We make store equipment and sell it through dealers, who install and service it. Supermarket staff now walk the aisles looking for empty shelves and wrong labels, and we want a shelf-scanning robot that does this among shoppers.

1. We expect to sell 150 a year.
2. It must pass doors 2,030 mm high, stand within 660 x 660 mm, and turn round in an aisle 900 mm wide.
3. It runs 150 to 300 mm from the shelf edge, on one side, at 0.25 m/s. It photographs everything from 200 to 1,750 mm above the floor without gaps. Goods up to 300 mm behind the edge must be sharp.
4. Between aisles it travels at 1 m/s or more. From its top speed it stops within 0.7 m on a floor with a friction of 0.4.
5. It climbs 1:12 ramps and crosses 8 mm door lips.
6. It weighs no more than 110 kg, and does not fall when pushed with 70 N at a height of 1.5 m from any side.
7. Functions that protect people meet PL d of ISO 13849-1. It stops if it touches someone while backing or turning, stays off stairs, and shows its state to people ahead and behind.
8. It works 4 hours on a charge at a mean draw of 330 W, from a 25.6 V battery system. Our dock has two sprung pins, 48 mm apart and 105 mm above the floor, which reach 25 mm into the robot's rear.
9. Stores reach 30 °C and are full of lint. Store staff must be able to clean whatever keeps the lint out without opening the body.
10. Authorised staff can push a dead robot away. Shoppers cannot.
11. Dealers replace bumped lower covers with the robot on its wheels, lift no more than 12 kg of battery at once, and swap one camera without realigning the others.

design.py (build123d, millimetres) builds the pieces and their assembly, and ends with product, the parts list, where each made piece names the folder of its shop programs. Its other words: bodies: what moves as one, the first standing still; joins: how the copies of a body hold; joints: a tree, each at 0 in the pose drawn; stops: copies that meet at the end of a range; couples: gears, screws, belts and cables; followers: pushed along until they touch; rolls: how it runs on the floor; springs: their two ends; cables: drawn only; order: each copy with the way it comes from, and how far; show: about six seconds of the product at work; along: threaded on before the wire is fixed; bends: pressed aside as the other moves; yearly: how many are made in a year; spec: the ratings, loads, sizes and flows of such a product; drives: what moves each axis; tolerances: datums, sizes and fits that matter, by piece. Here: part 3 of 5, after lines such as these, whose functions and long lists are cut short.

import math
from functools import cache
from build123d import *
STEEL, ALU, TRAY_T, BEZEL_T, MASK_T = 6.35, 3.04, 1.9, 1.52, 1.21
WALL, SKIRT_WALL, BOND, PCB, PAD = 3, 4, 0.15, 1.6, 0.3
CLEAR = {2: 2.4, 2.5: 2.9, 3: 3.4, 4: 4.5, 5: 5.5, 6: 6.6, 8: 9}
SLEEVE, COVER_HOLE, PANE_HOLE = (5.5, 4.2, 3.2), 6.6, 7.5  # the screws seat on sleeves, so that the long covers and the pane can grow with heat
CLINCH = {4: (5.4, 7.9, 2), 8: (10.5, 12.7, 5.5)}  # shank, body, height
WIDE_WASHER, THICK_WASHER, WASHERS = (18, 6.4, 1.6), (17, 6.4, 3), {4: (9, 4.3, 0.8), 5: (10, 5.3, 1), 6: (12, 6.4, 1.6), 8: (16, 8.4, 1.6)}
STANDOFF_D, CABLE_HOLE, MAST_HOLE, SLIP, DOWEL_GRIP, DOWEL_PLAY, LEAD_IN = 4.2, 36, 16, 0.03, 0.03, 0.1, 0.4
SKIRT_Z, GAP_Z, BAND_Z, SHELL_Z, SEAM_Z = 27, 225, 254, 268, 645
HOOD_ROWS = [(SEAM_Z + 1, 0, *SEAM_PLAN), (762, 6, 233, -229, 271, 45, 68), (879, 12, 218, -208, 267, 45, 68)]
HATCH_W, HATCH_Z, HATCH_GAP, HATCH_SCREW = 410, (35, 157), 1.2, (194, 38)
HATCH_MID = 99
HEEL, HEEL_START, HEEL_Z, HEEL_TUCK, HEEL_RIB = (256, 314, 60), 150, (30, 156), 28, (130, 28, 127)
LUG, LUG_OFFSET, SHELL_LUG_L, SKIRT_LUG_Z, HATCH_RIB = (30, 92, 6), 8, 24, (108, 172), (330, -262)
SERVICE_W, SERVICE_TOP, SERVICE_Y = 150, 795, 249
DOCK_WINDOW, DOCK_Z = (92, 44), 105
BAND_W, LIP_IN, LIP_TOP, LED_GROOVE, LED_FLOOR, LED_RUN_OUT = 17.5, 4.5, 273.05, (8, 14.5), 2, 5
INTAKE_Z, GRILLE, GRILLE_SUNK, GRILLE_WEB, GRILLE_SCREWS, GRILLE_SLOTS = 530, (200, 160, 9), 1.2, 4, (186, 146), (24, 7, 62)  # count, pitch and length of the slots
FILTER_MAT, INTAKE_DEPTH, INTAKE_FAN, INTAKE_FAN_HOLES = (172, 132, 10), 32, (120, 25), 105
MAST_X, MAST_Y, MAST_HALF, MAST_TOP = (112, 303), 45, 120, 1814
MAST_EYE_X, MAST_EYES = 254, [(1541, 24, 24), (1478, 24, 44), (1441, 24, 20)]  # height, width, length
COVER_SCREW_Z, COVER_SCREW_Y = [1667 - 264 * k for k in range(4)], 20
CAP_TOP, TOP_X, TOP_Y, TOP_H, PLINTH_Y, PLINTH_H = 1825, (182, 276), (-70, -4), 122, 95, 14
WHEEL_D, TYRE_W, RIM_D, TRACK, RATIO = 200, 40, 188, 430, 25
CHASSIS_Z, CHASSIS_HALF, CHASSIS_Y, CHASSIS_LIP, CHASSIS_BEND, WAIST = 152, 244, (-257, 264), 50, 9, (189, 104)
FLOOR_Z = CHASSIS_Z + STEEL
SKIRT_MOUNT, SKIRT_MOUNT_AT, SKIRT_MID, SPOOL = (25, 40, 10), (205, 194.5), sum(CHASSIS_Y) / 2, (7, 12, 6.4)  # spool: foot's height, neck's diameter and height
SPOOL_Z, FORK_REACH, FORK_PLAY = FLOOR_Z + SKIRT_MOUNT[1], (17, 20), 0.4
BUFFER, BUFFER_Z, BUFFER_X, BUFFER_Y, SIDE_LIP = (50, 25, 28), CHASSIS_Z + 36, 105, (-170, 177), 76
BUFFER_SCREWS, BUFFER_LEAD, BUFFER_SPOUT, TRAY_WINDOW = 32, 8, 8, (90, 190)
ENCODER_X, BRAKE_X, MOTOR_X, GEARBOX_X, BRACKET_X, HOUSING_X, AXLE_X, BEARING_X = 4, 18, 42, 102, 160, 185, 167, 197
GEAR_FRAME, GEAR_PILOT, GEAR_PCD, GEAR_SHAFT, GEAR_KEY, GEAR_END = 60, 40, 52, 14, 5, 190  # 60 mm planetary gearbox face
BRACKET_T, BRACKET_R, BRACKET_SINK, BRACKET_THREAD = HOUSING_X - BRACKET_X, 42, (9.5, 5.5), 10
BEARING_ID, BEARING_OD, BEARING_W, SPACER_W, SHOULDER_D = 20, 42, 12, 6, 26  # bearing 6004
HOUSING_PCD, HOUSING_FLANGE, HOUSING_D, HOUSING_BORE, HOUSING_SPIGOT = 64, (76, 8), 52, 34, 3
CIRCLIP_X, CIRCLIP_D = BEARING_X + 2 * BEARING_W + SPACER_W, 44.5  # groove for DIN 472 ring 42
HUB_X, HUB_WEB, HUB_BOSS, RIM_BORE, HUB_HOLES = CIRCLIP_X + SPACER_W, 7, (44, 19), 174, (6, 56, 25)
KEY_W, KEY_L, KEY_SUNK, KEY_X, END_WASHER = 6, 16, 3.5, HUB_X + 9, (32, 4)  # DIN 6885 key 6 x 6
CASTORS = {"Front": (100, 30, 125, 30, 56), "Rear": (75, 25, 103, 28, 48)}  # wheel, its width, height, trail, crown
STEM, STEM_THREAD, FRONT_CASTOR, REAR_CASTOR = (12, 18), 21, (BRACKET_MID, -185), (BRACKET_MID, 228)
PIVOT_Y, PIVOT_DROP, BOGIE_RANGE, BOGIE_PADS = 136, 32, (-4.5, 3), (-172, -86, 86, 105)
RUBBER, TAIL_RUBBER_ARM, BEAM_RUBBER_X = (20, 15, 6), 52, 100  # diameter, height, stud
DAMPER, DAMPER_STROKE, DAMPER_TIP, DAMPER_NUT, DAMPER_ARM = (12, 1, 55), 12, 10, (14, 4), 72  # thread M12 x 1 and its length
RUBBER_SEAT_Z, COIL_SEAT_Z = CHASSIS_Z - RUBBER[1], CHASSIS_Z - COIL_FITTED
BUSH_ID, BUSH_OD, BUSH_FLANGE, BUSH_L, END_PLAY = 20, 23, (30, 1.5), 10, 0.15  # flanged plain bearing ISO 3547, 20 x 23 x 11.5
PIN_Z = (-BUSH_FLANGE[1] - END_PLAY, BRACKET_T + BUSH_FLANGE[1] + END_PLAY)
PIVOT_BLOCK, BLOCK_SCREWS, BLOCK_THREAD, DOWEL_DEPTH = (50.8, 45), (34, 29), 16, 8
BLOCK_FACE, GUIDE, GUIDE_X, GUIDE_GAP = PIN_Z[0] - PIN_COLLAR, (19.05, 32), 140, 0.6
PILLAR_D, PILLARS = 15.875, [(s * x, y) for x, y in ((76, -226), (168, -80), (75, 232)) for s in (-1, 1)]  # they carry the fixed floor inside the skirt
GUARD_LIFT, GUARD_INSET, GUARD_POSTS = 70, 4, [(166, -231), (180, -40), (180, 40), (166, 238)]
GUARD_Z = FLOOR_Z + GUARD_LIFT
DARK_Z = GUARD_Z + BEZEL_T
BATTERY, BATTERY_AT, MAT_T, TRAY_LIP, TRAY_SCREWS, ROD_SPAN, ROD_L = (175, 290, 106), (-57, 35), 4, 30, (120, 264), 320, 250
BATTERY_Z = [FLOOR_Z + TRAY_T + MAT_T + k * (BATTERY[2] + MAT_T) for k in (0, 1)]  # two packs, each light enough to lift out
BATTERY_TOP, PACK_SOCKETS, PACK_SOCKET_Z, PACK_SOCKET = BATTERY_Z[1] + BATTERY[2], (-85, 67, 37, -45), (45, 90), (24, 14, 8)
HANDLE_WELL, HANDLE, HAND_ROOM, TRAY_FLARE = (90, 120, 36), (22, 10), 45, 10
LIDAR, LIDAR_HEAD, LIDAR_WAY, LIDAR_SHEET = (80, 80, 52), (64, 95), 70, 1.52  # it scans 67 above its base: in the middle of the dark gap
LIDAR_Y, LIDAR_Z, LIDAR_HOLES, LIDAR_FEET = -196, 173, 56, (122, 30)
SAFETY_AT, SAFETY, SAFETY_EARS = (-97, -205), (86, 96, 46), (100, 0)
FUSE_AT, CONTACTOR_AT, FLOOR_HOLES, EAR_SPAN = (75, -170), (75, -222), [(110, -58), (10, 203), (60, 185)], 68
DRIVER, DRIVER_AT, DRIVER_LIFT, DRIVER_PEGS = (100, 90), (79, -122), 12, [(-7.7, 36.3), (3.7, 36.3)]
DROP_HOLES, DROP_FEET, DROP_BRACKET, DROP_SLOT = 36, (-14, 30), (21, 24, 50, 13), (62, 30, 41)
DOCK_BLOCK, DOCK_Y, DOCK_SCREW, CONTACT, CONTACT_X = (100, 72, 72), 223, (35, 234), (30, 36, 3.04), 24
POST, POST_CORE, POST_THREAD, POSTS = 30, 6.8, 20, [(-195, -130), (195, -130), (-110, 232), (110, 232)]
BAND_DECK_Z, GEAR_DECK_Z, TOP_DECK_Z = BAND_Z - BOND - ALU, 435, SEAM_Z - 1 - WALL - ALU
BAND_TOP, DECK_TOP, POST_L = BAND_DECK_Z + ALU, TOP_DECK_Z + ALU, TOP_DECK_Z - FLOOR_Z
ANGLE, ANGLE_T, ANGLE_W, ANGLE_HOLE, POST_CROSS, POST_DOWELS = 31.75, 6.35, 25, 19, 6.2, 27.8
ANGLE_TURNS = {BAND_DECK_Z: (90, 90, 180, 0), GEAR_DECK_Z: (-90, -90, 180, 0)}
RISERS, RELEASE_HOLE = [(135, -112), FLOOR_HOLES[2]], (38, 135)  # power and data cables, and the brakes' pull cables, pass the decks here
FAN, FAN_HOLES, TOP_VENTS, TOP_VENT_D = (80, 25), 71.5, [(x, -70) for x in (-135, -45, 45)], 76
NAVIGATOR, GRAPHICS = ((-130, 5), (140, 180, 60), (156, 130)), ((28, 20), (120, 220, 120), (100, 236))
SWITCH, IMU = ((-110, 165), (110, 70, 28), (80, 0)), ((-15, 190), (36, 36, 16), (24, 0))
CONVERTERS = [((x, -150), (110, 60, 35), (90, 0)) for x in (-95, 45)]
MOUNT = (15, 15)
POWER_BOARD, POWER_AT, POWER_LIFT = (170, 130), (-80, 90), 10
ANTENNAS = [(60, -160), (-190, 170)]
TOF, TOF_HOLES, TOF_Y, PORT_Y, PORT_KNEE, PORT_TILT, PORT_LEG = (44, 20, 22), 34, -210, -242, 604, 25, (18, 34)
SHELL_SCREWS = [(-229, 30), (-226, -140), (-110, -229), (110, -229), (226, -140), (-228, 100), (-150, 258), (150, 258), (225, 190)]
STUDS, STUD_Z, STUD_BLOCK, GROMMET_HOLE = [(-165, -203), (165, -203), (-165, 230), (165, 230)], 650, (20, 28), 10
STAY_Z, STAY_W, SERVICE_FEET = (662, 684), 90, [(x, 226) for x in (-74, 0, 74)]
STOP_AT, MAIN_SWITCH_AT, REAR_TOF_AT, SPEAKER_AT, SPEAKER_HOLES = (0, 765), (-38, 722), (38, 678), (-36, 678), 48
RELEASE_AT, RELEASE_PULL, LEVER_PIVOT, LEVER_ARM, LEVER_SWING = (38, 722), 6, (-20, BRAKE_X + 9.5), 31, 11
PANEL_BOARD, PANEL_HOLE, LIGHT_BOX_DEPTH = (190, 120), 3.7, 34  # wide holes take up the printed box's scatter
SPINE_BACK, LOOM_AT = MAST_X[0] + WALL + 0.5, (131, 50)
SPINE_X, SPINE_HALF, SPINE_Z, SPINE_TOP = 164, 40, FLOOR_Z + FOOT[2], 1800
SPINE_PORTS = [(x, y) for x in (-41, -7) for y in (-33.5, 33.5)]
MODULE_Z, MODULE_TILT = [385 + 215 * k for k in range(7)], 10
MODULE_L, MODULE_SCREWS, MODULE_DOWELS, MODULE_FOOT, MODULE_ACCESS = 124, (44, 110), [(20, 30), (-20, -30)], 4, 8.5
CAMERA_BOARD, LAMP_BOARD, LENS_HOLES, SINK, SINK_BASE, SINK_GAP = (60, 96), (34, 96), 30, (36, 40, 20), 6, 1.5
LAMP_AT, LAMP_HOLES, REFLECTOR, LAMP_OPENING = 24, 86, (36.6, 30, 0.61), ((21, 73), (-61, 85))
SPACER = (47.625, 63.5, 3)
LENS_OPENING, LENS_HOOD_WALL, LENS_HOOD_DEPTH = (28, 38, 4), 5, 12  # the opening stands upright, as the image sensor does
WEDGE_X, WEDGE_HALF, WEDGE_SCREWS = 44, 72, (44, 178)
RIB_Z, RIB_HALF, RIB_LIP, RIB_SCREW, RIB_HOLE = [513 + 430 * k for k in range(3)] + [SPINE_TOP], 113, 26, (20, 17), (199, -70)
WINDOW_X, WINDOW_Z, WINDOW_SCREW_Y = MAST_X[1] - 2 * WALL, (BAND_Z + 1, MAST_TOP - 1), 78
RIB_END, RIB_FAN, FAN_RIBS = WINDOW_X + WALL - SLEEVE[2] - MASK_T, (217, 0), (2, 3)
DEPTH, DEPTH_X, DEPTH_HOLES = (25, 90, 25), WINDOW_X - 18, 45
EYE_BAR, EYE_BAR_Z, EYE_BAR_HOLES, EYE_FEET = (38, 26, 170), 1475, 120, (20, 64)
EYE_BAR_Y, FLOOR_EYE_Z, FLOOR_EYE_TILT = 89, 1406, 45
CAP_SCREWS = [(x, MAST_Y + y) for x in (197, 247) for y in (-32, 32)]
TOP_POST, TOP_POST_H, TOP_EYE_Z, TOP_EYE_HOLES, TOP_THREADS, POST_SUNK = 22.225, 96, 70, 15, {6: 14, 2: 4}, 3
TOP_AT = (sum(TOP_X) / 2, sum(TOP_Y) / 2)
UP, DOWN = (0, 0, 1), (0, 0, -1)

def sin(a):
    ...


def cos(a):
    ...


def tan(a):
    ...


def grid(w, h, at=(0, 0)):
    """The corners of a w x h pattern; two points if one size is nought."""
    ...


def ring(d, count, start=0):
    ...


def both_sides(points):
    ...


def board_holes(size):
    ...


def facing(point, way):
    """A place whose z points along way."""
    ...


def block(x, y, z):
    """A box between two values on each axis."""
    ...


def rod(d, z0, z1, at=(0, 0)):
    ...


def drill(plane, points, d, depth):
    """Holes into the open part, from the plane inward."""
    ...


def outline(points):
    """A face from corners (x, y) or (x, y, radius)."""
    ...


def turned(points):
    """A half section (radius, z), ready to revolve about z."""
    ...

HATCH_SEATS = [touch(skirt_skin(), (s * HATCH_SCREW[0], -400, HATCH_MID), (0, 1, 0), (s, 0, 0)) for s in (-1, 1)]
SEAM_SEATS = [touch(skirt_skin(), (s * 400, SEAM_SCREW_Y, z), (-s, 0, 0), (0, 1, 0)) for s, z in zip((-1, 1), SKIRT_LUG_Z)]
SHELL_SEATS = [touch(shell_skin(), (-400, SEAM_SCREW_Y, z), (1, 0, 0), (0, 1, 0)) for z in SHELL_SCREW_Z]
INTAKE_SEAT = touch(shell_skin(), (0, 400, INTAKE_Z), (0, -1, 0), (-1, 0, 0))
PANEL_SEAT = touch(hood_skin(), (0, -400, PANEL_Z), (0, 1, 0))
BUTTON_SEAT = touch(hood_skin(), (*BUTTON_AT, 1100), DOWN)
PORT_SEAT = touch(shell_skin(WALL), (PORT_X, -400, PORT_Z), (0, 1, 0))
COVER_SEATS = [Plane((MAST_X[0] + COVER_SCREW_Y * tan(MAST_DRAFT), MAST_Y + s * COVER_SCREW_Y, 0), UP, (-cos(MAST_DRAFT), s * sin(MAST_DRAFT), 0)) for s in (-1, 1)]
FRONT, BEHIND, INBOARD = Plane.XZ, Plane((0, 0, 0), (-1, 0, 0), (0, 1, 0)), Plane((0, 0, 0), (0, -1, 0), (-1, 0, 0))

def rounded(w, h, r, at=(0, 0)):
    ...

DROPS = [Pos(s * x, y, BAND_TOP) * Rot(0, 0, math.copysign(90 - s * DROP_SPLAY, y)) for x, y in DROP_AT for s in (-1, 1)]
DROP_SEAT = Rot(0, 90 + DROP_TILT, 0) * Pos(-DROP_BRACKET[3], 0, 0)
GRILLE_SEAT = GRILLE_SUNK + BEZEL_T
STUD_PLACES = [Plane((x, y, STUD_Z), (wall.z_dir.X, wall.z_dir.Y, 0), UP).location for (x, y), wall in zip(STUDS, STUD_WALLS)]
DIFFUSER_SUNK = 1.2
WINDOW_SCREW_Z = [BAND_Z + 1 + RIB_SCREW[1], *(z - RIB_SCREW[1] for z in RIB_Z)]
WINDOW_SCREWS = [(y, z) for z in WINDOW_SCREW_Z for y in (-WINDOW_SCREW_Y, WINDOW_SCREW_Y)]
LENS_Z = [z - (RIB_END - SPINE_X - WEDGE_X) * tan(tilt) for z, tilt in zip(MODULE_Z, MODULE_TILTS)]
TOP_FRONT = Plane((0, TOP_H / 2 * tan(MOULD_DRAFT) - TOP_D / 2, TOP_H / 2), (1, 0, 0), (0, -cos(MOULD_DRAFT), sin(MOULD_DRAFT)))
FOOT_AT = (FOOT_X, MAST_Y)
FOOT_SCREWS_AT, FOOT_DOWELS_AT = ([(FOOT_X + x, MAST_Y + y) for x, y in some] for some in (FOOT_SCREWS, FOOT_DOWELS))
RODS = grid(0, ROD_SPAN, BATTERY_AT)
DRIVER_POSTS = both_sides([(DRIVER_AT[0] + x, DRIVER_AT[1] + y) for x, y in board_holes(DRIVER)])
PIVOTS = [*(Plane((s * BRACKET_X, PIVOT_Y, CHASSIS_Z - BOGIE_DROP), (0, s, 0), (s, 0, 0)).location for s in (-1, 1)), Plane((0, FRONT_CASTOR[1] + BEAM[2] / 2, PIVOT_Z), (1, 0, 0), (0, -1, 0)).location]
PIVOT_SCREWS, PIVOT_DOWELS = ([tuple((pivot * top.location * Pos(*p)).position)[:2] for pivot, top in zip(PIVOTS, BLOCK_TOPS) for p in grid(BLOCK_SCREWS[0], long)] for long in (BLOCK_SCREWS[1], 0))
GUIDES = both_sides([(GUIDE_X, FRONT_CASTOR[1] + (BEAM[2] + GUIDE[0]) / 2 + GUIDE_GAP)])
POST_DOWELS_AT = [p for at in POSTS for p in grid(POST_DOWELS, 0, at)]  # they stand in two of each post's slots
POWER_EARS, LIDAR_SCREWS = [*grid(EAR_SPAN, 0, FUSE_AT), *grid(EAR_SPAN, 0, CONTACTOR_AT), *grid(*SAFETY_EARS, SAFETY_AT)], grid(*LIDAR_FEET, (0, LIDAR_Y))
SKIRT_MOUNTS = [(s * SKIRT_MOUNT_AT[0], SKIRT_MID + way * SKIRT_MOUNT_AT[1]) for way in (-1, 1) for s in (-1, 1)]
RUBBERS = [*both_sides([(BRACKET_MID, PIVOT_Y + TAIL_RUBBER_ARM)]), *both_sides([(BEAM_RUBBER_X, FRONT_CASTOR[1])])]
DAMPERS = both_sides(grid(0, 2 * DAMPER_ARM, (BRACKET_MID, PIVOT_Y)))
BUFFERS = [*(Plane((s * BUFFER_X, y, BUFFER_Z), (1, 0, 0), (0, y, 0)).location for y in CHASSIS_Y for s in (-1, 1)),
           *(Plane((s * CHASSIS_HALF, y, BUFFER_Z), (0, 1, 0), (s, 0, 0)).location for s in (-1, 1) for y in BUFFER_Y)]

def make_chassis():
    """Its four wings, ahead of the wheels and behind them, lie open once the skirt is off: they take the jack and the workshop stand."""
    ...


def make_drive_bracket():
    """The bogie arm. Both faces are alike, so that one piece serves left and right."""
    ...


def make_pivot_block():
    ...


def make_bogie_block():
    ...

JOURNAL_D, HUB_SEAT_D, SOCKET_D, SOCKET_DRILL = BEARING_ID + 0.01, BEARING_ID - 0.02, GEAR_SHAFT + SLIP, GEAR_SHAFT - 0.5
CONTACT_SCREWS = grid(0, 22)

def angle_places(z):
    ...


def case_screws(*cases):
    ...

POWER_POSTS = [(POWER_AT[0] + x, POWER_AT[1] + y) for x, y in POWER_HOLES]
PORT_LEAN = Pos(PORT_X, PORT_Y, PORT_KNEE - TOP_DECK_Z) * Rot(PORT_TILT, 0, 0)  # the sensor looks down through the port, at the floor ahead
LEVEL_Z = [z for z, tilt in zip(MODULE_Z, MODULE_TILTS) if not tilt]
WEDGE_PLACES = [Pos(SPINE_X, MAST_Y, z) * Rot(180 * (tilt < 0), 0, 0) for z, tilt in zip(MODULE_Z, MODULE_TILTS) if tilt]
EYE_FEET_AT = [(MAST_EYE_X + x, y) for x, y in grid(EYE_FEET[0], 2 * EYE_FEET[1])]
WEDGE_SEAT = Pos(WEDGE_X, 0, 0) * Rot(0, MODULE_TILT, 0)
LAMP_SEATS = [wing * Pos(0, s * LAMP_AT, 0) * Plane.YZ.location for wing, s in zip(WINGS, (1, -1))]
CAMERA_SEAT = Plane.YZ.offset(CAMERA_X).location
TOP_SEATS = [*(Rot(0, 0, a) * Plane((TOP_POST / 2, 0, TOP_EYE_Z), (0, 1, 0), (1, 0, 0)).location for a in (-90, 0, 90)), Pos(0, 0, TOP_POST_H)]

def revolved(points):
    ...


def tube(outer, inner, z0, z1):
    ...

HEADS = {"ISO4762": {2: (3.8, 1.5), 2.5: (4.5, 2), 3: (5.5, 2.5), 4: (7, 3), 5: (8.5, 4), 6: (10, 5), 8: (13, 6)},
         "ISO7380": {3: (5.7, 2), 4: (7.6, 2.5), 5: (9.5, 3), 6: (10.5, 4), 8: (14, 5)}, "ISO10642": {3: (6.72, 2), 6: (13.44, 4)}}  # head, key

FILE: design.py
@cache
def make_screw(name):
    kind, size = name.split(" M")
    d, long = map(float, size.split("x"))
    (head, key), r, tip = HEADS[kind][d], d / 2, min(0.12 * d, 0.6)
    top = {"ISO4762": [(r, 0), (head / 2, 0), (head / 2, 0.9 * d), (head / 2 - 0.09 * d, d), (0, d)],
           "ISO7380": [(r, 0), (head / 2, 0), (head / 2, 0.08 * d), (0.45 * head, 0.22 * d), (0.35 * head, 0.4 * d), (0.22 * head, 0.55 * d), (0, 0.55 * d)],
           "ISO10642": [(r, r - head / 2), (head / 2, 0), (0, 0)]}[kind]
    with BuildPart() as screw:
        revolve(turned([(0, -long), (r - tip, -long), (r, tip - long), *top]), Axis.Z)
        with BuildSketch(Plane.XY.offset(top[-1][1])):
            RegularPolygon(key / 2, 6, major_radius=False)
        extrude(amount=-(0.55 if kind == "ISO4762" else 0.35) * d, mode=Mode.SUBTRACT)
    return screw.part


def make_nut(d, across, high):
    with BuildPart() as nut:
        with BuildSketch():
            RegularPolygon(across / 2, 6, major_radius=False)
            Circle(d / 2, mode=Mode.SUBTRACT)
        extrude(amount=high)
    return nut.part


def make_lock_nut():
    with BuildPart() as nut:
        add([make_nut(6, 10, 5.2), revolved([(3, 5.2), (4.7, 5.2), (4, 7), (3, 7)])])
    return nut.part


def make_wing_nut():
    wing = [(4, 2.8), (11.5, 7.2), (15, 13.8), (11, 15), (4, 7.8)]
    with BuildPart() as nut:
        add(revolved([(3, 0), (6, 0), (4.8, 7.8), (3, 7.8)]))
        extrude([Plane.XZ * outline([(s * x, z) for x, z in wing]) for s in (-1, 1)], 1.2, both=True)
    return nut.part


def make_washer(outer, inner, t):
    return tube(outer, inner, 0, t)


def make_clinch_nut(d):
    shank, body, high = CLINCH[d]
    return revolved([(d / 2, -0.9), (shank / 2, -0.9), (shank / 2, 0), (body / 2, 0), (body / 2, high), (d / 2, high)])


def make_dowel(d, long):
    c = d / 10
    return revolved([(0, 0), (d / 2 - c, 0), (d / 2, c), (d / 2, long - c), (d / 2 - c, long), (0, long)])


def make_grommet(hole, bore, sheet, lip):
    r, barb, rim = hole / 2, hole / 2 + hole / 30, hole / 2 + 2
    return revolved([(bore / 2, -lip), (r, -lip), (barb, -lip / 3), (barb, 0), (r, 0), (r, sheet), (rim, sheet), (rim, sheet + lip), (bore / 2, sheet + lip)])


def make_stud_grommet():
    """Only a short lip below the deck, free to spread, catches the ball."""
    with BuildPart() as grommet:
        add([make_grommet(GROMMET_HOLE, 7, ALU, 2), revolved([(3, -2), (4, -2), (4, 0), (3.5, 0), (3, -1)])])
    return grommet.part


def make_ball_stud():
    seat = DECK_TOP + 2 - STUD_Z
    neck = seat - ALU - 4
    return revolved([(0, 8), (2, 8), (2, 0), (4.5, 0), (4.5, seat), (3.4, seat), (3.4, neck + 2.5), (3, neck + 1.5), (3, neck), (3.4, neck - 1.5, 1), (3.4, neck - 3.5, 1), (1.5, neck - 6), (0, neck - 6)])


def make_circlip():
    with BuildPart() as clip:
        add(tube(CIRCLIP_D, 37, 0, 1.75))
        add(block((0, 30), (-5, 5), (0, 2)), mode=Mode.SUBTRACT)
    return clip.part


def make_key():
    with BuildPart() as key:
        extrude(rounded(KEY_L, KEY_W, KEY_W / 2), KEY_W)
    return key.part


def make_pivot_bush():
    bore, seat, rim, t = BUSH_ID / 2, BUSH_OD / 2, BUSH_FLANGE[0] / 2, BUSH_FLANGE[1]
    return revolved([(bore, -t + 0.5), (bore + 0.5, -t), (rim, -t), (rim, 0), (seat, 0), (seat, BUSH_L - 0.5), (seat - 0.5, BUSH_L), (bore, BUSH_L)])


def make_guard_spacer():
    with BuildPart() as spacer:
        add([make_nut(4, 8, GUARD_LIFT), rod(4, -6, GUARD_LIFT - 10)])
    return spacer.part


def make_release_body():
    with BuildPart() as body:
        add(make_panel_device([(16, 0), (16, 3), (0, 3)]))
        add([rod(11, -42, -20), rod(17, -22, RELEASE_PULL - 19), rod(13.1, -20, 3)], mode=Mode.SUBTRACT)
    return body.part

def make_release_handle():
    """Its stem is a lock barrel. It pulls only while the staff's key is turned, and springs back when it is let go."""
    with BuildPart() as handle:
        add([rod(16, -22, -19), rod(13, -20, 20), rod(20, 17, 24), rod(14, 24, 24.5)])
        extrude(Pos(0, 0, 17) * rounded(50, 14, 6), 7)
        add(block((-1, 1), (-4, 4), (5, 25)), mode=Mode.SUBTRACT)  # keyway
    return handle.part


PISTON_Z = DAMPER_TIP + DAMPER_STROKE / 2 + 3


def make_damper_body():
    with BuildPart() as body:
        add(rod(DAMPER[0], DAMPER_TIP, DAMPER_TIP + DAMPER[2]))
        add([rod(4.1, 0, PISTON_Z), rod(9, PISTON_Z - DAMPER_STROKE / 2, PISTON_Z + 8 + DAMPER_STROKE / 2)], mode=Mode.SUBTRACT)
    return body.part


def make_damper_rod():
    return revolved([(0, 0), (4, 0, 3), (4, 3.5), (2, 3.5), (2, PISTON_Z), (4.45, PISTON_Z), (4.45, PISTON_Z + 8), (0, PISTON_Z + 8)])


def make_rubber_spring():
    d, high, stud = RUBBER
    return revolved([(0, -stud), (3, -stud), (3, 0), (d / 2, 0), (d / 2, high, 3), (0, high)])


def make_skirt_mount():
    d, high, stud = SKIRT_MOUNT
    return revolved([(0, -stud), (3, -stud), (3, 0), (d / 2, 0), (d / 2, high), (3, high), (3, high - 7), (0, high - 7)])


def make_gearbox_case():
    with BuildPart() as case:
        extrude(Pos(0, 0, GEARBOX_X) * rounded(GEAR_FRAME, GEAR_FRAME, 6), 10)
        add([rod(GEAR_FRAME - 0.2, GEARBOX_X, BRACKET_X), rod(GEAR_PILOT - 0.02, BRACKET_X, BRACKET_X + 3)])
        add([rod(44, GEARBOX_X, BRACKET_X - 14), rod(17.1, GEARBOX_X, BRACKET_X + 3)], mode=Mode.SUBTRACT)
        drill(Plane.XY.offset(BRACKET_X), ring(GEAR_PCD, 4, 45), 5, 12)
    return case.part


def make_gearbox_output():
    with BuildPart() as output:
        add([rod(42, GEARBOX_X + 20, BRACKET_X - 14.1), rod(17, BRACKET_X - 15, BRACKET_X + 5), rod(GEAR_SHAFT, BRACKET_X, GEAR_END)])
        extrude(Plane((0, 0, (AXLE_X + GEAR_END) / 2), (0, 0, 1), (1, 0, 0)) * rounded(20, GEAR_KEY, GEAR_KEY / 2), GEAR_SHAFT / 2 + 2)
    return output.part


def make_motor_stator():
    with BuildPart() as stator:
        extrude(Pos(0, 0, MOTOR_X) * rounded(GEAR_FRAME, GEAR_FRAME, 12), GEARBOX_X - MOTOR_X)
        add(block((-8, 8), (-GEAR_FRAME / 2 - 14, 0), (MOTOR_X + 6, MOTOR_X + 30)))  # keyed socket for phases and brake
        add([rod(33, MOTOR_X + 8, GEARBOX_X - 8), rod(8.1, MOTOR_X, GEARBOX_X)], mode=Mode.SUBTRACT)
    return stator.part


def make_motor_rotor():
    with BuildPart() as rotor:
        add([rod(8, ENCODER_X + 4, GEARBOX_X + 10), rod(32, MOTOR_X + 8.1, GEARBOX_X - 8.1), rod(11, GEARBOX_X + 6, GEARBOX_X + 19.5)])
        add([rod(40, BRAKE_X + 16, BRAKE_X + 19), rod(26, ENCODER_X + 7, ENCODER_X + 8)])  # brake disc and code wheel
    return rotor.part


LEVER_EYE = LEVER_PIVOT[0] - LEVER_ARM


def make_motor_brake():
    slot = outline([(-10, -1.5), (0, -1.5), (5, -3), (5, 1.7), (0, 1.5 / cos(LEVER_SWING)), (-10, 1.5 / cos(LEVER_SWING) + 10 * tan(LEVER_SWING))])
    with BuildPart() as brake:
        add([rod(56, BRAKE_X, MOTOR_X), block((-5, 5), (LEVER_EYE - 5, 0), (MOTOR_X - 3, MOTOR_X))])  # with the anchor for the pull cable's sheath
        add([rod(42, BRAKE_X + 15.7, BRAKE_X + 19.3), rod(10, BRAKE_X, MOTOR_X), rod(5, BRAKE_X, MOTOR_X, (0, LEVER_EYE)), pin(4.1, 8.1, *LEVER_PIVOT)], mode=Mode.SUBTRACT)
        extrude(Plane.YZ * (Pos(*LEVER_PIVOT) * slot), 4.1, both=True, mode=Mode.SUBTRACT)
    return brake.part


def make_brake_lever():
    y, z = LEVER_PIVOT
    with BuildPart() as lever:
        add([block((-4, 4), (LEVER_EYE - 5, y + 4), (z - 1.5, z + 1.5)), pin(4, 8, y, z)])
    return lever.part


def make_motor_encoder():
    with BuildPart() as encoder:
        add([rod(44, ENCODER_X, BRAKE_X), block((-7, 7), (-32, 0), (ENCODER_X + 2, BRAKE_X - 2))])
        add([rod(28, ENCODER_X + 5.5, ENCODER_X + 9.5), rod(10, ENCODER_X + 2, BRAKE_X)], mode=Mode.SUBTRACT)
    return encoder.part


def pin(d, half, y, z):
    """A pin along x."""
    return Solid.make_cylinder(d / 2, 2 * half, Plane((-half, y, z), z_dir=(1, 0, 0)))


def cheeks(side, inner, t):
    return [Solid.extrude(Plane.YZ.offset(x) * side, (t, 0, 0)) for x in (inner, -inner - t)]


def make_castor_stem(end):
    with BuildPart() as stem:
        add([Pos(0, 0, -5) * make_nut(STEM[0], 22, 5), rod(CASTORS[end][4] - 2, -9, -5), rod(STEM[0], -14.1, STEM[1]), rod(20, -16, -14.05)])
    return stem.part


def make_castor_fork(end):
    wheel, wide, high, trail, race = CASTORS[end]
    crown, axle = high - 9, wheel / 2
    with BuildPart() as fork:
        add(rod(race, crown - 5, crown))
        add(cheeks(outline([(-16, crown - 1), (-16, crown - 14, 6), (trail - 6, axle - 10, 7), (trail + 12, axle - 10, 8), (16, crown - 1)]), wide / 2 + 1, 3))
        add(pin(10, wide / 2 + 6.5, trail, axle))
        add(rod(12.1, crown - 6, crown), mode=Mode.SUBTRACT)
    return fork.part


def make_castor_wheel(end):
    r, w = (size / 2 for size in CASTORS[end][:2])
    return revolved([(5.05, -w - 0.8), (10, -w - 0.8), (12, -5), (r - 11, -5), (r - 9, -w), (r, -w, 6), (r, w, 6), (r - 9, w), (r - 11, 5), (12, 5), (10, w + 0.8), (5.05, w + 0.8)])


def make_case(size, span=None, thread=4, ears=None, r=3, sockets=()):
    """A bought unit in its case, with threads in its base or with holes in ears that stand out from it."""
    with BuildPart() as case:
        extrude(rounded(*size[:2], r), size[2])
        if ears:
            extrude(rounded(max(size[0], ears[0] + 14), max(size[1], ears[1] + 14), r), 3)
            drill(Plane.XY.offset(3), grid(*ears), CLEAR[thread], 3)
        if span:
            add([rod(thread, 0, 7, p) for p in grid(*span)], mode=Mode.SUBTRACT)
        for box in sockets:
            add(block(*box))
    return case.part


def make_computer(size, ears):
    w, d, h = size
    fins = [((x - 1.5, x + 1.5), (10 - d / 2, d / 2 - 10), (h - 13, h)) for x in range(6 - w // 2, w // 2, 12)]
    return make_case((w, d, h - 12), ears=ears, sockets=[*fins, ((-30, 30), (d / 2 - 1, d / 2 + 4), (20, 36)), ((-12, 12), (-d / 2 - 4, 1 - d / 2), (20, 34))])


def make_battery():
    with BuildPart() as battery:
        extrude(rounded(*BATTERY[:2], 8), BATTERY[2])
        add([rod(11.5, BATTERY[2], BATTERY[2] + MAT_T + 6, p) for p in grid(*TRAY_SCREWS)])  # the packs stack on studs
        add([rod(12, 0, 7, p) for p in grid(*TRAY_SCREWS)], mode=Mode.SUBTRACT)
        power, *charge = PACK_SOCKETS  # sunk, keyed sockets: power at the side; charge, its link and data at the back
        extrude(Plane.YZ.offset(BATTERY[0] / 2) * rounded(*PACK_SOCKET[:2], 3, (power, PACK_SOCKET_Z[0])), -PACK_SOCKET[2], mode=Mode.SUBTRACT)
        extrude([BEHIND.offset(BATTERY[1] / 2) * rounded(*PACK_SOCKET[:2], 3, (-x, PACK_SOCKET_Z[1])) for x in charge], -PACK_SOCKET[2], mode=Mode.SUBTRACT)
        extrude(INBOARD.offset(BATTERY[0] / 2) * rounded(110, 26, 10, (0, BATTERY[2] - 24)), -22, mode=Mode.SUBTRACT)  # hand grip
        extrude(Pos(0, 0, BATTERY[2]) * rounded(*HANDLE_WELL[:2], 10), -HANDLE_WELL[2], mode=Mode.SUBTRACT)
        extrude(Pos(0, 0, BATTERY[2]) * rounded(HANDLE[0], HANDLE_WELL[1], 0), -HANDLE[1])  # sunk lifting handle over the pack's middle
    return battery.part


def make_lidar():
    r, low, top = LIDAR_HEAD[0] / 2, LIDAR[2], LIDAR_HEAD[1]
    with BuildPart() as lidar:
        add(make_case(LIDAR, (LIDAR_HOLES, LIDAR_HOLES), r=8))
        revolve(turned([(0, low), (r - 6, low), (r - 1, top - 10), (r, top - 10), (r, top, 3), (0, top)]), Axis.Z)
    return lidar.part


def make_tof():
    with BuildPart() as tof:
        add(make_case(TOF, (TOF_HOLES, 0), 3, r=2))
        face = FRONT.offset(TOF[1] / 2)
        drill(face, grid(TOF_HOLES, 0, (0, TOF[2] / 2 + 1)), 3, 6)
        drill(face, grid(11, 0, (0, TOF[2] / 2 + 1)), 8, 1.5)
    return tof.part


def make_eye_bar():
    with BuildPart() as bar:
        extrude(Plane.XZ * rounded(EYE_BAR[0], EYE_BAR[2], 5), -EYE_BAR[1])
        drill(FRONT, grid(0, EYE_BAR_HOLES), 4, 7)
        drill(BEHIND.offset(EYE_BAR[1]), [(0, z - EYE_BAR_Z) for z, _, _ in MAST_EYES], 13, 1.5)
        drill(Plane((0, EYE_BAR[1], FLOOR_EYE_Z - EYE_BAR_Z), z_dir=(0, cos(FLOOR_EYE_TILT), -sin(FLOOR_EYE_TILT))).offset(7), [(0, 0)], 13, 14)  # the head that watches the floor
    return bar.part


def make_fan(size, holes):
    (side, deep), r = size, size[0] / 2
    with BuildPart() as fan:
        extrude(rounded(side, side, 4), deep)
        add([rod(side - 4, 0, deep), *(rod(CLEAR[4], 0, deep, p) for p in grid(holes, holes))], mode=Mode.SUBTRACT)
        add([rod(0.4 * side, 0, deep - 2), block((1 - r, r - 1), (-2, 2), (0, 2)), block((-2, 2), (1 - r, r - 1), (0, 2))])
        add([Rot(0, 0, 360 * k / 7) * Pos(0, 0, 13) * Rot(40, 0, 0) * block((10, r - 5), (-10, 10), (-0.6, 0.6)) for k in range(7)])
    return fan.part


def make_rubber_mount():
    r, h = MOUNT[0] / 2, MOUNT[1]
    return revolved([(0, 6), (2, 6), (2, 0), (r, 0), (r, h), (2, h), (2, h - 6), (0, h - 6)])


def make_skirt_buffer():
    long, w, high = BUFFER[0], BUFFER[1] / 2, BUFFER[2]
    with BuildPart() as buffer:
        extrude(Plane.YZ * outline([(-w, 0), (w, 0), (w, high, 8), (-w, high, 8)]), long / 2, both=True)
        add(rod(BUFFER_LEAD - 0.6, -BUFFER_SPOUT, 0))  # a rubber spout takes the leads through the chassis
        add([rod(5, 0, 7, p) for p in grid(BUFFER_SCREWS, 0)], mode=Mode.SUBTRACT)
    return buffer.part


def make_antenna():
    return revolved([(0, 7), (2, 7), (2, 0), (9, 0), (9, 22), (5, 30), (4, 130, 3), (0, 130)])


def make_panel_device(head):
    """A switch for a 22 mm hole; head is its outline above the panel."""
    return revolved([(0, -42), (8, -42), (8, -34), (10, -34), (10, -14), (11, -14), (11, 0), *head])


def make_main_switch():
    with BuildPart() as switch:
        add(make_panel_device([(16, 0), (16, 8), (0, 8)]))
        extrude(rounded(8, 30, 3), 22)
    return switch.part


def make_speaker():
    with BuildPart() as speaker:
        add([rod(40, 0, 8), rod(24, 0, 18)])
        extrude(rounded(SPEAKER_HOLES + 9, 10, 3), 6)
        add([Solid.make_cone(17, 5, 5), *(rod(3, 0, 6, p) for p in grid(SPEAKER_HOLES, 0))], mode=Mode.SUBTRACT)
    return speaker.part


FOCUS = 1  # travel of the lens to each side of the middle zone


def make_lens_holder():
    with BuildPart() as holder:
        extrude(rounded(22, 22, 2), 14)
        extrude(rounded(7, LENS_HOLES + 7, 3), 2.5)
        add(rod(20, 14, 28))
        add([block((-9.5, 9.5), (-9.5, 9.5), (0, 6)), rod(14.1, 0, 28), rod(17, 13 - FOCUS, 16 + FOCUS)], mode=Mode.SUBTRACT)
        drill(Plane.XY.offset(2.5), grid(0, LENS_HOLES), CLEAR[2.5], 2.5)
    return holder.part


def make_lens_barrel():
    return revolved([(0, 8), (7, 8), (7, 13), (8.3, 13), (8.3, 16), (7, 16), (7, 30), (10, 31), (10, 38), (8, 38), (6, 35.5), (0, 36.5)])


def make_top_camera():
    with BuildPart() as camera:
        extrude(rounded(20, 20, 2), 3)
        add(rod(9, 3, 15))
        drill(Plane.XY.offset(3), grid(0, TOP_EYE_HOLES), CLEAR[2], 3)
    return camera.part


def make_outer_ring():
    r, w = BEARING_OD / 2, BEARING_W
    return revolved([(13.55, 0.3), (18, 0.3), (18, 0), (r, 0, 0.6), (r, w, 0.6), (18, w), (18, w - 0.3), (13.55, w - 0.3)])


def make_inner_ring():
    return revolved([(BEARING_ID / 2, 0, 0.6), (13.5, 0), (13.5, BEARING_W), (BEARING_ID / 2, BEARING_W, 0.6)])


def make_battery_rod():
    return revolved([(0, -ROD_L), (3, -ROD_L), (3, 0), (0, 0)])


# ================================================================ where every copy stands
def on(z, points, way=UP):
    return [facing((x, y, z), way) for x, y in points]


def within(frames, *places):
    return [frame * place for frame in frames for place in places]


def spots(points, z=0):
    return [Pos(x, y, z) for x, y in points]


HOME, FLIP = [Location()], Rot(180, 0, 0)
AXES = [Plane((0, 0, WHEEL_D / 2), (0, s, 0), (s, 0, 0)).location for s in (-1, 1)]
FRONT_SWIVELS, REAR_SWIVELS = spots(both_sides([FRONT_CASTOR])), spots(both_sides([REAR_CASTOR]))
ANGLES = [*angle_places(BAND_DECK_Z), *angle_places(GEAR_DECK_Z)]
GEAR_Z = GEAR_DECK_Z + ALU
SPACERS = [Pos(SPINE_X, MAST_Y, z) for z in LEVEL_Z]
MODULES = [WEDGE_PLACES[0] * WEDGE_SEAT, *within(SPACERS, Pos(SPACER[0], 0, 0)), Pos(SPINE_X + WEDGE_X, MAST_Y, MODULE_Z[-1]) * Rot(0, -MODULE_TILT, 0)]
CAMERAS = within(MODULES, CAMERA_SEAT * Pos(0, 0, PAD))
LAMPS = within(MODULES, *(seat * Pos(0, 0, REFLECTOR[2] + PAD) for seat in LAMP_SEATS))
LENSES = within(CAMERAS, Pos(0, 0, PCB))
RIBS = [Pos(0, MAST_Y, BAND_Z + 1 + ALU) * FLIP, *(Pos(0, MAST_Y, z - ALU) for z in RIB_Z)]
FANS = [RIBS[k] * Pos(*RIB_FAN) * FLIP for k in FAN_RIBS]  # they draw the body's filtered air up the mast
INTAKE = [INTAKE_SEAT.location]
INTAKE_FAN_AT = within(INTAKE, Pos(0, 0, -INTAKE_DEPTH) * FLIP)  # it blows inward, over the computers
GRILLE_HOLES = within(INTAKE, *spots(grid(*GRILLE_SCREWS), -GRILLE_SEAT))
DAMPER_TIPS = [Pos(x, y, COIL_SEAT_Z if y < PIVOT_Y else RUBBER_SEAT_Z) for x, y in DAMPERS]
EYES = [Pos(MAST_EYE_X, MAST_Y, RIB_Z[2]) * Rot(0, 0, a) for a in (180, 0)]
PANE = Pos(0, MAST_Y, 0) * Plane.YZ.location
CONTACTS = [Plane((s * CONTACT_X, DOCK_Y + DOCK_BLOCK[1], DOCK_Z), (-1, 0, 0), (0, 1, 0)).location for s in (-1, 1)]
HATCH_HOLES, SEAM_HOLES = (within([seat.location for seat in seats], *spots(grid(0, 2 * HATCH_SCREW[1]))) for seats in (HATCH_SEATS, SEAM_SEATS))
SHELL_HOLES = [seat.location for seat in SHELL_SEATS]
PANEL_BACK = PANEL_SEAT.location * Pos(0, 0, -LIGHT_BOX_DEPTH - PCB)
TOP_POST_AT = Pos(*TOP_AT, CAP_TOP - POST_SUNK)
DRIVERS = [Pos(x, y, FLOOR_Z - DRIVER_LIFT) * Rot(0, 180, 0) for x, y in both_sides([DRIVER_AT])]
POWER = Pos(*POWER_AT, TOP_DECK_Z + POWER_LIFT)
TOF_EYE = TOF[2] / 2 + 1
TOFS = [Pos(0, TOF_Y, DECK_TOP), Pos(0, 0, TOP_DECK_Z) * PORT_LEAN * Pos(0, ALU + TOF[1] / 2, -PORT_LEG[0] - TOF_EYE), Pos(REAR_TOF_AT[0], SERVICE_Y - ALU - TOF[1] / 2, REAR_TOF_AT[1] - TOF_EYE) * Rot(0, 0, 180)]
LUGS = [*(seat.location * Pos(0, 0, -SKIRT_WALL - BOND - 0.1) for seat in HATCH_SEATS), *(seat.location * Pos(0, 0, -SKIRT_WALL - BOND) for seat in SEAM_SEATS)]


def on_service_panel(at, depth=0):
    return Plane((at[0], SERVICE_Y - depth, at[1]), (-1, 0, 0), (0, 1, 0)).location


AT = {
    "Chassis": [Pos(0, 0, CHASSIS_Z)],
    "Foot nut": on(CHASSIS_Z, FOOT_SCREWS_AT, DOWN),
    "Driver standoff": on(FLOOR_Z, DRIVER_POSTS, DOWN),
    "Skirt buffer": BUFFERS,
    "Drive bracket": within(AXES[1:], Pos(0, 0, -HOUSING_X), Pos(0, 0, BRACKET_X)),
    "Bogie block": PIVOTS[:2],
    "Pivot block": PIVOTS[2:],
    "Pivot dowel": on(CHASSIS_Z - DOWEL_DEPTH, PIVOT_DOWELS),
    "Pivot pin": PIVOTS,
    "Pivot bush": within(PIVOTS, Location(), Pos(0, 0, BRACKET_T) * FLIP),
    "Castor beam": PIVOTS[2:],
    "Beam guide": on(CHASSIS_Z, GUIDES, DOWN),
    **{name: AXES for name in ("Gearbox case", "Gearbox output", "Motor stator", "Motor rotor", "Motor brake", "Brake lever", "Motor encoder")},
    "Bearing housing": within(AXES, Pos(0, 0, HOUSING_X)),
    **{name: within(AXES, Pos(0, 0, BEARING_X), Pos(0, 0, CIRCLIP_X - BEARING_W)) for name in ("Bearing outer ring", "Bearing inner ring")},
    "Circlip": within(AXES, Pos(0, 0, CIRCLIP_X)),
    "Axle": within(AXES, Pos(0, 0, AXLE_X)),
    "Axle spacer": within(AXES, Pos(0, 0, BEARING_X + BEARING_W), Pos(0, 0, CIRCLIP_X)),
    "Hub key": within(AXES, Plane((HUB_SEAT_D / 2 - KEY_SUNK, 0, KEY_X), (0, 0, 1), (1, 0, 0)).location),
    "Wheel hub": within(AXES, Pos(0, 0, HUB_X)),
    "Tyre": within(AXES, Pos(0, 0, TRACK / 2)),
    "End washer": [*within(AXES, Pos(0, 0, HUB_X + HUB_BOSS[1])), *within(PIVOTS, Pos(0, 0, PIN_Z[1]))],
    **{f"{end} castor {part}": within(swivels, place) for end, swivels in (("Front", FRONT_SWIVELS), ("Rear", REAR_SWIVELS))
       for part, place in (("stem", Pos(0, 0, CASTORS[end][2])), ("fork", Location()), ("wheel", facing((0, CASTORS[end][3], CASTORS[end][0] / 2), (1, 0, 0))))},
    "Rubber spring": on(CHASSIS_Z, RUBBERS, DOWN),
    "Bogie spring": DAMPER_TIPS[::2],
    **{name: DAMPER_TIPS for name in ("Damper body", "Damper rod")},
    "Damper nut": spots(DAMPERS, FLOOR_Z),
    "Skirt mount": spots(SKIRT_MOUNTS, FLOOR_Z),
    "Skirt spool": spots(SKIRT_MOUNTS, SPOOL_Z),
    "Spool washer": spots(SKIRT_MOUNTS, SPOOL_Z + SPOOL[0] + SPOOL[2]),
    "Skirt fork": within([Pos(0, SKIRT_MID, SPOOL_Z + SPOOL[0] + LUG[2] / 2)], Rot(0, 0, 180), FLIP, Rot(0, 180, 0), Location()),
    "Skirt floor": [Pos(0, 0, SKIRT_Z)],
    "Motor driver": DRIVERS,
    "Drop bracket": DROPS,
    "Drop sensor": within(DROPS, DROP_SEAT),
    "Guard spacer": spots(both_sides(GUARD_POSTS), FLOOR_Z),
    "Wheel guard": [Pos(0, 0, GUARD_Z)],
    "Contact block": [Pos(0, DOCK_Y, CHASSIS_Z)],
    "Charge contact": CONTACTS,
    "Skirt pillar": spots(PILLARS, SKIRT_Z + MASK_T),
    "Floor grommet": spots(FLOOR_HOLES, CHASSIS_Z),
    "Battery tray": [Pos(*BATTERY_AT, FLOOR_Z)],
    "Battery mat": [Pos(*BATTERY_AT, z - MAT_T) for z in BATTERY_Z],
    "Battery": [Pos(*BATTERY_AT, z) for z in BATTERY_Z],
    "Battery rod": spots(RODS, CHASSIS_Z + ROD_L),
    "Battery clamp": [Pos(*BATTERY_AT, BATTERY_TOP)],
    "Rod nut": spots(RODS, FLOOR_Z),
    "Battery nut": spots(RODS, BATTERY_TOP + TRAY_T),
    "Main fuse": [Pos(*FUSE_AT, BAND_TOP)],
    "Contactor": [Pos(*CONTACTOR_AT, BAND_TOP)],
    "Safety controller": [Pos(*SAFETY_AT, BAND_TOP)],
    "Lidar bracket": [Pos(0, LIDAR_Y, FLOOR_Z)],
    "Lidar": [Pos(0, LIDAR_Y, LIDAR_Z)],
    "Post": [Pos(x, y, FLOOR_Z) * Rot(0, 0, turn) for (x, y), turn in zip(POSTS, ANGLE_TURNS[BAND_DECK_Z])],
    "Post dowel": spots(POST_DOWELS_AT, CHASSIS_Z),
    "Deck angle": within(ANGLES, Rot(0, 90, 0)),
    "Angle washer": within(ANGLES, facing((-POST, 0, -ANGLE_HOLE), (-1, 0, 0))),
    "Angle nut": within(ANGLES, facing((-POST - THICK_WASHER[2], 0, -ANGLE_HOLE), (-1, 0, 0))),
    "Band deck": [Pos(0, 0, BAND_DECK_Z)],
    "Equipment deck": [Pos(0, 0, GEAR_DECK_Z)],
    "Top deck": [Pos(0, 0, TOP_DECK_Z)],
    "Deck grommet": [*spots(RISERS[:1], BAND_DECK_Z), *spots(RISERS, GEAR_DECK_Z), *spots([*RISERS, RELEASE_HOLE], TOP_DECK_Z)],
    "Deck nut": [*on(BAND_DECK_Z, POWER_EARS, DOWN), *on(TOP_DECK_Z, SHELL_SCREWS + SERVICE_FEET, DOWN)],
    "Fan": FANS,
    "Intake box": INTAKE,
    "Intake fan": INTAKE_FAN_AT,
    "Intake insert": [*within(INTAKE_FAN_AT, *spots(grid(INTAKE_FAN_HOLES, INTAKE_FAN_HOLES))), *GRILLE_HOLES],
    "Filter mat": within(INTAKE, Pos(0, 0, -GRILLE_SEAT - FILTER_MAT[2])),
    "Intake grille": within(INTAKE, Pos(0, 0, -GRILLE_SEAT)),
    "Fan nut": within(FANS, *on(-ALU, grid(FAN_HOLES, FAN_HOLES), DOWN)),
    "Rubber mount": spots(case_screws(NAVIGATOR, GRAPHICS), GEAR_Z),
    "Navigation computer": [Pos(*NAVIGATOR[0], GEAR_Z + MOUNT[1])],
    "Graphics computer": [Pos(*GRAPHICS[0], GEAR_Z + MOUNT[1])],
    "Network switch": [Pos(*SWITCH[0], GEAR_Z)],
    "Inertial sensor": [Pos(*IMU[0], GEAR_Z)],
    "Computer converter": [Pos(*CONVERTERS[0][0], GEAR_Z)],
    "Lamp converter": [Pos(*CONVERTERS[1][0], GEAR_Z)],
    "Board standoff": spots(POWER_POSTS, TOP_DECK_Z),
    "Power board": [POWER],
    "Antenna": spots(ANTENNAS, DECK_TOP),
    "Time-of-flight sensor": TOFS,
    "Port bracket": [Pos(0, 0, TOP_DECK_Z)],
    "Service panel": [Pos(0, 0, DECK_TOP)],
    "Stop button": [on_service_panel(STOP_AT)],
    "Main switch": [on_service_panel(MAIN_SWITCH_AT)],
    **{name: [on_service_panel(RELEASE_AT)] for name in ("Release body", "Release handle")},
    "Panel nut": [*(on_service_panel(at, ALU) * FLIP for at in (STOP_AT, MAIN_SWITCH_AT, RELEASE_AT)), BUTTON_SEAT.location * Pos(0, 0, -WALL * cos(HOOD_ROWS[2][1])) * FLIP],
    "Speaker": [on_service_panel(SPEAKER_AT, ALU) * FLIP],
    "Stud grommet": spots(STUDS, TOP_DECK_Z),
    "Mast foot": [Pos(*FOOT_AT, FLOOR_Z)],
    "Foot dowel": spots(FOOT_DOWELS_AT, CHASSIS_Z - 2),
    "Spine": [Pos(SPINE_X, MAST_Y, SPINE_Z)],
    "Bottom rib": RIBS[:1],
    "Mast rib": RIBS[1:4],
    "Top rib": RIBS[4:],
    "Rib nut": [*within(RIBS, *(facing((RIB_END - ALU, y, z), (-1, 0, 0)) for y, z in grid(2 * WINDOW_SCREW_Y, 0, (0, ALU - RIB_SCREW[1])))), *within(RIBS[3:4], *on(0, EYE_FEET_AT, DOWN)), *on(SPINE_TOP - ALU, CAP_SCREWS, DOWN)],
    "Rib grommet": within(RIBS[4:], Pos(*RIB_HOLE)),
    "Module wedge": WEDGE_PLACES,
    "Wedge nut": within(WEDGE_PLACES, *(WEDGE_SEAT * facing((-ALU, y, z), (-1, 0, 0)) for y, z in grid(*MODULE_SCREWS))),
    "Module dowel": within(MODULES, *(facing((-5, y, z), (1, 0, 0)) for y, z in MODULE_DOWELS)),
    "Module spacer": SPACERS,
    "Spacer dowel": within(SPACERS, *(facing((-5, y, z), (1, 0, 0)) for y, z in MODULE_DOWELS)),
    "Module bracket": MODULES,
    "Camera heat sink": within(MODULES, CAMERA_SEAT),
    "Camera pad": within(MODULES, CAMERA_SEAT),
    "Camera board": CAMERAS,
    "Lens holder": LENSES,
    "Lens barrel": LENSES,
    "Lamp reflector": within(MODULES, *LAMP_SEATS),
    "Lamp pad": within(LAMPS, Pos(0, 0, -PAD)),
    "Lamp board": LAMPS,
    "Shelf depth sensor": [Pos(DEPTH_X, MAST_Y, z) for z in RIB_Z[:3]],
    "Sensor bracket": EYES,
    "Mast time-of-flight sensor": within(EYES, Pos(0, EYE_BAR_Y, EYE_BAR_Z - RIB_Z[2])),
    "Baffle": [PANE * Pos(0, 0, RIB_END)],

    "Lens hood": within([PANE], *spots([(0, z) for z in LENS_Z], RIB_END - LENS_HOOD_DEPTH)),
    "Window sleeve": within([PANE], *spots(WINDOW_SCREWS, RIB_END + MASK_T)),
    "Cover sleeve": [seat.location * Pos(z, 0, -WALL) for seat in COVER_SEATS for z in COVER_SCREW_Z],
    "Scan window": [PANE * Pos(0, 0, WINDOW_X)],
    "Bezel": [PANE * Pos(0, 0, WINDOW_X + WALL)],
    **{name: HOME for name in ("Front mast cover", "Rear mast cover", "Mast cap", "Front skirt", "Rear skirt", "Hatch", "Front shell", "Rear shell", "Sensor brow", "Hood", "Front liner", "Side vent", "Service frame")},
    "Camera post": [TOP_POST_AT],
    "Top camera": within([TOP_POST_AT], *TOP_SEATS),
    "Top housing": [Pos(*TOP_AT, CAP_TOP)],
    "Top window": [Pos(*TOP_AT, CAP_TOP) * TOP_FRONT.location],
    "Hatch lug": LUGS,  # the same lug joins the skirt's halves
    "Hatch rib": [Pos(0, 0, HATCH_MID)],
    "Heel rib": spots(both_sides([(HEEL_RIB[2], HEEL[1] - SKIRT_WALL - BOND)]), HATCH_MID),
    "Hatch insert": within(LUGS, *spots(grid(0, 2 * HATCH_SCREW[1]))),
    **{name: within(SHELL_HOLES, Pos(0, 0, -WALL - BOND)) for name in ("Shell lug", "Shell insert")},
    **{name: [Pos(0, 0, DARK_Z)] for name in ("Front dark band", "Dark band")},
    **{name: [Pos(0, 0, BAND_Z)] for name in ("Front light band", "Rear light band")},
    **{name: [Pos(0, 0, BAND_Z + LED_FLOOR + 0.5)] for name in ("Front LED strip", "Rear LED strip")},
    "Port window": [PORT_SEAT.location * Pos(0, 0, -2 * BOND)],
    "Front stud block": STUD_PLACES[:2],
    "Rear stud block": STUD_PLACES[2:],
    "Stud insert": on(STUD_Z, STUDS, DOWN),
    "Ball stud": spots(STUDS, STUD_Z),
    "Light box": [PANEL_SEAT.location],
    "Diffuser": [PANEL_SEAT.location * Pos(0, 0, -DIFFUSER_SUNK)],
    "Small insert": [*within([PANEL_BACK], *on(PCB, board_holes(PANEL_BOARD), DOWN)), *within(CONTACTS, *spots(CONTACT_SCREWS))],
    "Panel board": [PANEL_BACK],
    "Pause button": [BUTTON_SEAT.location],
    "Wide washer": [*on(SKIRT_Z, PILLARS, DOWN), *on(CAP_TOP - POST_SUNK - WALL, [TOP_AT], DOWN)],
    "Block washer": on(CHASSIS_Z - 5, both_sides([DOCK_SCREW]), DOWN),
    "Guide washer": on(CHASSIS_Z - GUIDE[1], GUIDES, DOWN),
    "Cover washer": [seat.location * Pos(z, 0, SLEEVE[2] - WALL) for seat in COVER_SEATS for z in COVER_SCREW_Z],
    "Foot washer": spots(FOOT_SCREWS_AT, SPINE_Z),
}

# Screws that join metal to metal are set with medium thread lock. Those that pass through a plastic have a dry nylon patch instead: the liquid cracks acrylic and PC-ABS.
SCREWS = {
    "Gearbox screw": ("ISO4762 M5x30", within(AXES, *spots(ring(GEAR_PCD, 4, 45), HOUSING_X - BRACKET_SINK[1]))),
    "Housing screw": ("ISO4762 M5x16", within(AXES, *spots(ring(HOUSING_PCD, 4), HOUSING_X + HOUSING_FLANGE[1]))),
    "Wheel screw, thread lock": ("ISO7380 M8x20", within(AT["End washer"][:2], Pos(0, 0, END_WASHER[1]))),
    "Pivot screw, thread lock": ("ISO7380 M8x20", within(AT["End washer"][2:], Pos(0, 0, END_WASHER[1]))),
    "Pivot block screw": ("ISO10642 M6x20", spots(PIVOT_SCREWS, FLOOR_Z)),
    "Guide screw": ("ISO4762 M6x40", within(AT["Guide washer"], Pos(0, 0, WASHERS[6][2]))),
    "Guard screw": ("ISO7380 M4x8", spots(both_sides(GUARD_POSTS), DARK_Z)),
    "Buffer screw": ("ISO7380 M5x12", within(BUFFERS, *on(-STEEL, grid(BUFFER_SCREWS, 0), DOWN))),
    "Driver screw": ("ISO4762 M3x8", on(FLOOR_Z - DRIVER_LIFT - PCB, DRIVER_POSTS, DOWN)),
    "Drop sensor screw": ("ISO4762 M3x8", within(AT["Drop sensor"], *spots(grid(0, DROP_HOLES), 3))),
    "Drop bracket screw": ("ISO7380 M3x8", within(DROPS, *on(-ALU, grid(0, DROP_FEET[1], (DROP_FEET[0], 0)), DOWN))),
    "Contact screw": ("ISO10642 M3x8", within(CONTACTS, *spots(CONTACT_SCREWS, CONTACT[2]))),
    "Block screw": ("ISO4762 M5x12", within(AT["Block washer"], Pos(0, 0, WASHERS[5][2]))),
    "Pillar screw": ("ISO4762 M6x16", spots(PILLARS, FLOOR_Z)),
    "Tray screw": ("ISO7380 M5x8", spots(grid(*TRAY_SCREWS, BATTERY_AT), FLOOR_Z + TRAY_T)),
    "Power part screw": ("ISO7380 M4x10", spots(POWER_EARS, BAND_TOP + 3)),
    "Lidar bracket screw": ("ISO7380 M4x8", spots(LIDAR_SCREWS, FLOOR_Z + LIDAR_SHEET)),
    "Lidar screw": ("ISO7380 M4x8", on(LIDAR_Z - LIDAR_SHEET, grid(LIDAR_HOLES, LIDAR_HOLES, (0, LIDAR_Y)), DOWN)),
    "Post screw": ("ISO4762 M8x20", [*on(CHASSIS_Z, POSTS, DOWN), *spots(POSTS, DECK_TOP)]),
    "Angle screw": ("ISO4762 M6x50", within(ANGLES, facing((ANGLE_T, 0, -ANGLE_HOLE), (1, 0, 0)))),
    "Deck screw": ("ISO7380 M6x10", within(ANGLES, Pos(ANGLE_HOLE, 0, ALU))),
    "Fan screw": ("ISO7380 M4x30", within(FANS, *spots(grid(FAN_HOLES, FAN_HOLES), FAN[1]))),
    "Intake fan screw": ("ISO7380 M4x30", within(INTAKE_FAN_AT, *spots(grid(INTAKE_FAN_HOLES, INTAKE_FAN_HOLES), INTAKE_FAN[1]))),
    "Grille screw": ("ISO7380 M4x8", within(GRILLE_HOLES, Pos(0, 0, BEZEL_T))),
    "Spool screw": ("ISO7380 M6x20", within(AT["Spool washer"], Pos(0, 0, WIDE_WASHER[2]))),
    "Seam screw": ("ISO7380 M4x10", within(SEAM_HOLES + SHELL_HOLES, Pos(0, 0, 2 * SLIP))),
    "Equipment screw": ("ISO7380 M4x8", on(GEAR_DECK_Z, case_screws(NAVIGATOR, GRAPHICS, SWITCH, IMU, *CONVERTERS), DOWN)),
    "Computer screw": ("ISO7380 M4x8", spots(case_screws(NAVIGATOR, GRAPHICS), GEAR_Z + MOUNT[1] + 3)),
    "Power board screw": ("ISO4762 M3x8", spots(POWER_POSTS, TOP_DECK_Z + POWER_LIFT + PCB)),
    "Antenna screw": ("ISO7380 M4x8", on(TOP_DECK_Z, ANTENNAS, DOWN)),
    "Port bracket screw": ("ISO4762 M3x12", on(TOP_DECK_Z - ALU, grid(TOF_HOLES, 0, (0, TOF_Y)), DOWN)),
    "Sensor screw": ("ISO4762 M3x8", [*within(TOFS[1:], *(facing((x, -TOF[1] / 2 - ALU, TOF_EYE), (0, -1, 0)) for x, _ in grid(TOF_HOLES, 0))), *within([on_service_panel(SPEAKER_AT)], *spots(grid(SPEAKER_HOLES, 0)))]),
    "Service panel screw": ("ISO7380 M4x10", spots(SERVICE_FEET, DECK_TOP + ALU)),
    "Stay screw": ("ISO4762 M5x10", [facing((SPINE_BACK - ALU, MAST_Y, z), (-1, 0, 0)) for z in STAY_Z]),
    "Foot screw": ("ISO4762 M8x35", within(AT["Foot washer"], Pos(0, 0, WASHERS[8][2]))),
    "Spine screw": ("ISO4762 M6x25", on(FLOOR_Z + 7, [(SPINE_X + x, MAST_Y + y) for x, y in SPINE_PORTS], DOWN)),
    "Rib screw": ("ISO4762 M4x10", [facing((SPINE_X + ALU, y, z), (1, 0, 0)) for z in WINDOW_SCREW_Z for y, _ in grid(2 * RIB_SCREW[0], 0, (MAST_Y, 0))]),
    "Wedge screw": ("ISO4762 M4x10", within(WEDGE_PLACES, *(facing((ALU, y, z), (1, 0, 0)) for y, z in grid(*WEDGE_SCREWS)))),
    **{name: (size, within(some, *(facing((MODULE_FOOT, y, z), (1, 0, 0)) for y, z in grid(*MODULE_SCREWS))))
       for name, size, some in (("Module screw", "ISO4762 M4x10", [MODULES[0], MODULES[-1]]), ("Spacer screw", "ISO4762 M4x60", MODULES[1:-1]))},
    "Camera screw": ("ISO4762 M3x6", within(CAMERAS, *spots(board_holes(CAMERA_BOARD), PCB))),
    "Lens screw": ("ISO4762 M2.5x8", within(LENSES, *spots(grid(0, LENS_HOLES), 2.5))),
    "Lamp screw": ("ISO4762 M3x8", within(LAMPS, *spots(grid(0, LAMP_HOLES), PCB))),
    "Depth sensor screw": ("ISO4762 M3x8", within(AT["Shelf depth sensor"], *on(-ALU, grid(0, DEPTH_HOLES), DOWN))),
    "Mast sensor screw": ("ISO7380 M4x8", within(AT["Mast time-of-flight sensor"], *(facing((0, -ALU, z), (0, -1, 0)) for _, z in grid(0, EYE_BAR_HOLES)))),
    "Sensor bracket screw": ("ISO7380 M4x10", within(RIBS[3:4], *spots(EYE_FEET_AT, 2 * ALU))),
    "Window screw": ("ISO7380 M4x12", within([PANE], *spots(WINDOW_SCREWS, WINDOW_X + WALL + BEZEL_T))),
    "Cover screw": ("ISO7380 M4x10", within(AT["Cover washer"], Pos(0, 0, WASHERS[4][2]))),
    "Top camera screw": ("ISO4762 M2x6", within(AT["Top camera"], *spots(grid(0, TOP_EYE_HOLES), 3))),
    "Camera post screw": ("ISO7380 M6x16", within(AT["Wide washer"][-1:], Pos(0, 0, WIDE_WASHER[2]))),
    "Top screw": ("ISO4762 M4x35", spots(CAP_SCREWS, CAP_TOP + WALL)),
    "Skirt screw": ("ISO7380 M6x12", within(AT["Wide washer"][:-1], Pos(0, 0, WIDE_WASHER[2]))),
    "Hatch screw": ("ISO7380 M4x10", within(HATCH_HOLES, Pos(0, 0, 2 * SLIP))),
    "Shell screw": ("ISO7380 M4x10", spots(SHELL_SCREWS, SEAM_Z - 1)),
    "Panel board screw": ("ISO4762 M3x6", within([PANEL_BACK], *on(0, board_holes(PANEL_BOARD), DOWN))),
}
AT |= {name: places for name, (_, places) in SCREWS.items()}


def copies(name, shape):
    return [place * shape for place in AT[name]]


def screws(name):
    return copies(name, make_screw(SCREWS[name][0]))


if __name__ == "__main__":
    assembly = Compound(children=[
        *copies("Chassis", make_chassis()),  # Chassis
        *copies("Foot nut", make_clinch_nut(8)),  # Foot nut
        *copies("Driver standoff", tube(STANDOFF_D, 3, 0, DRIVER_LIFT)),  # Driver standoff
        *copies("Skirt buffer", make_skirt_buffer()),  # Skirt buffer
        *copies("Drive bracket", make_drive_bracket()),  # Drive bracket
        *copies("Bogie block", make_bogie_block()),  # Bogie block
        *copies("Pivot block", make_pivot_block()),  # Pivot block
        *copies("Pivot dowel", make_dowel(6, 14)),  # Pivot dowel
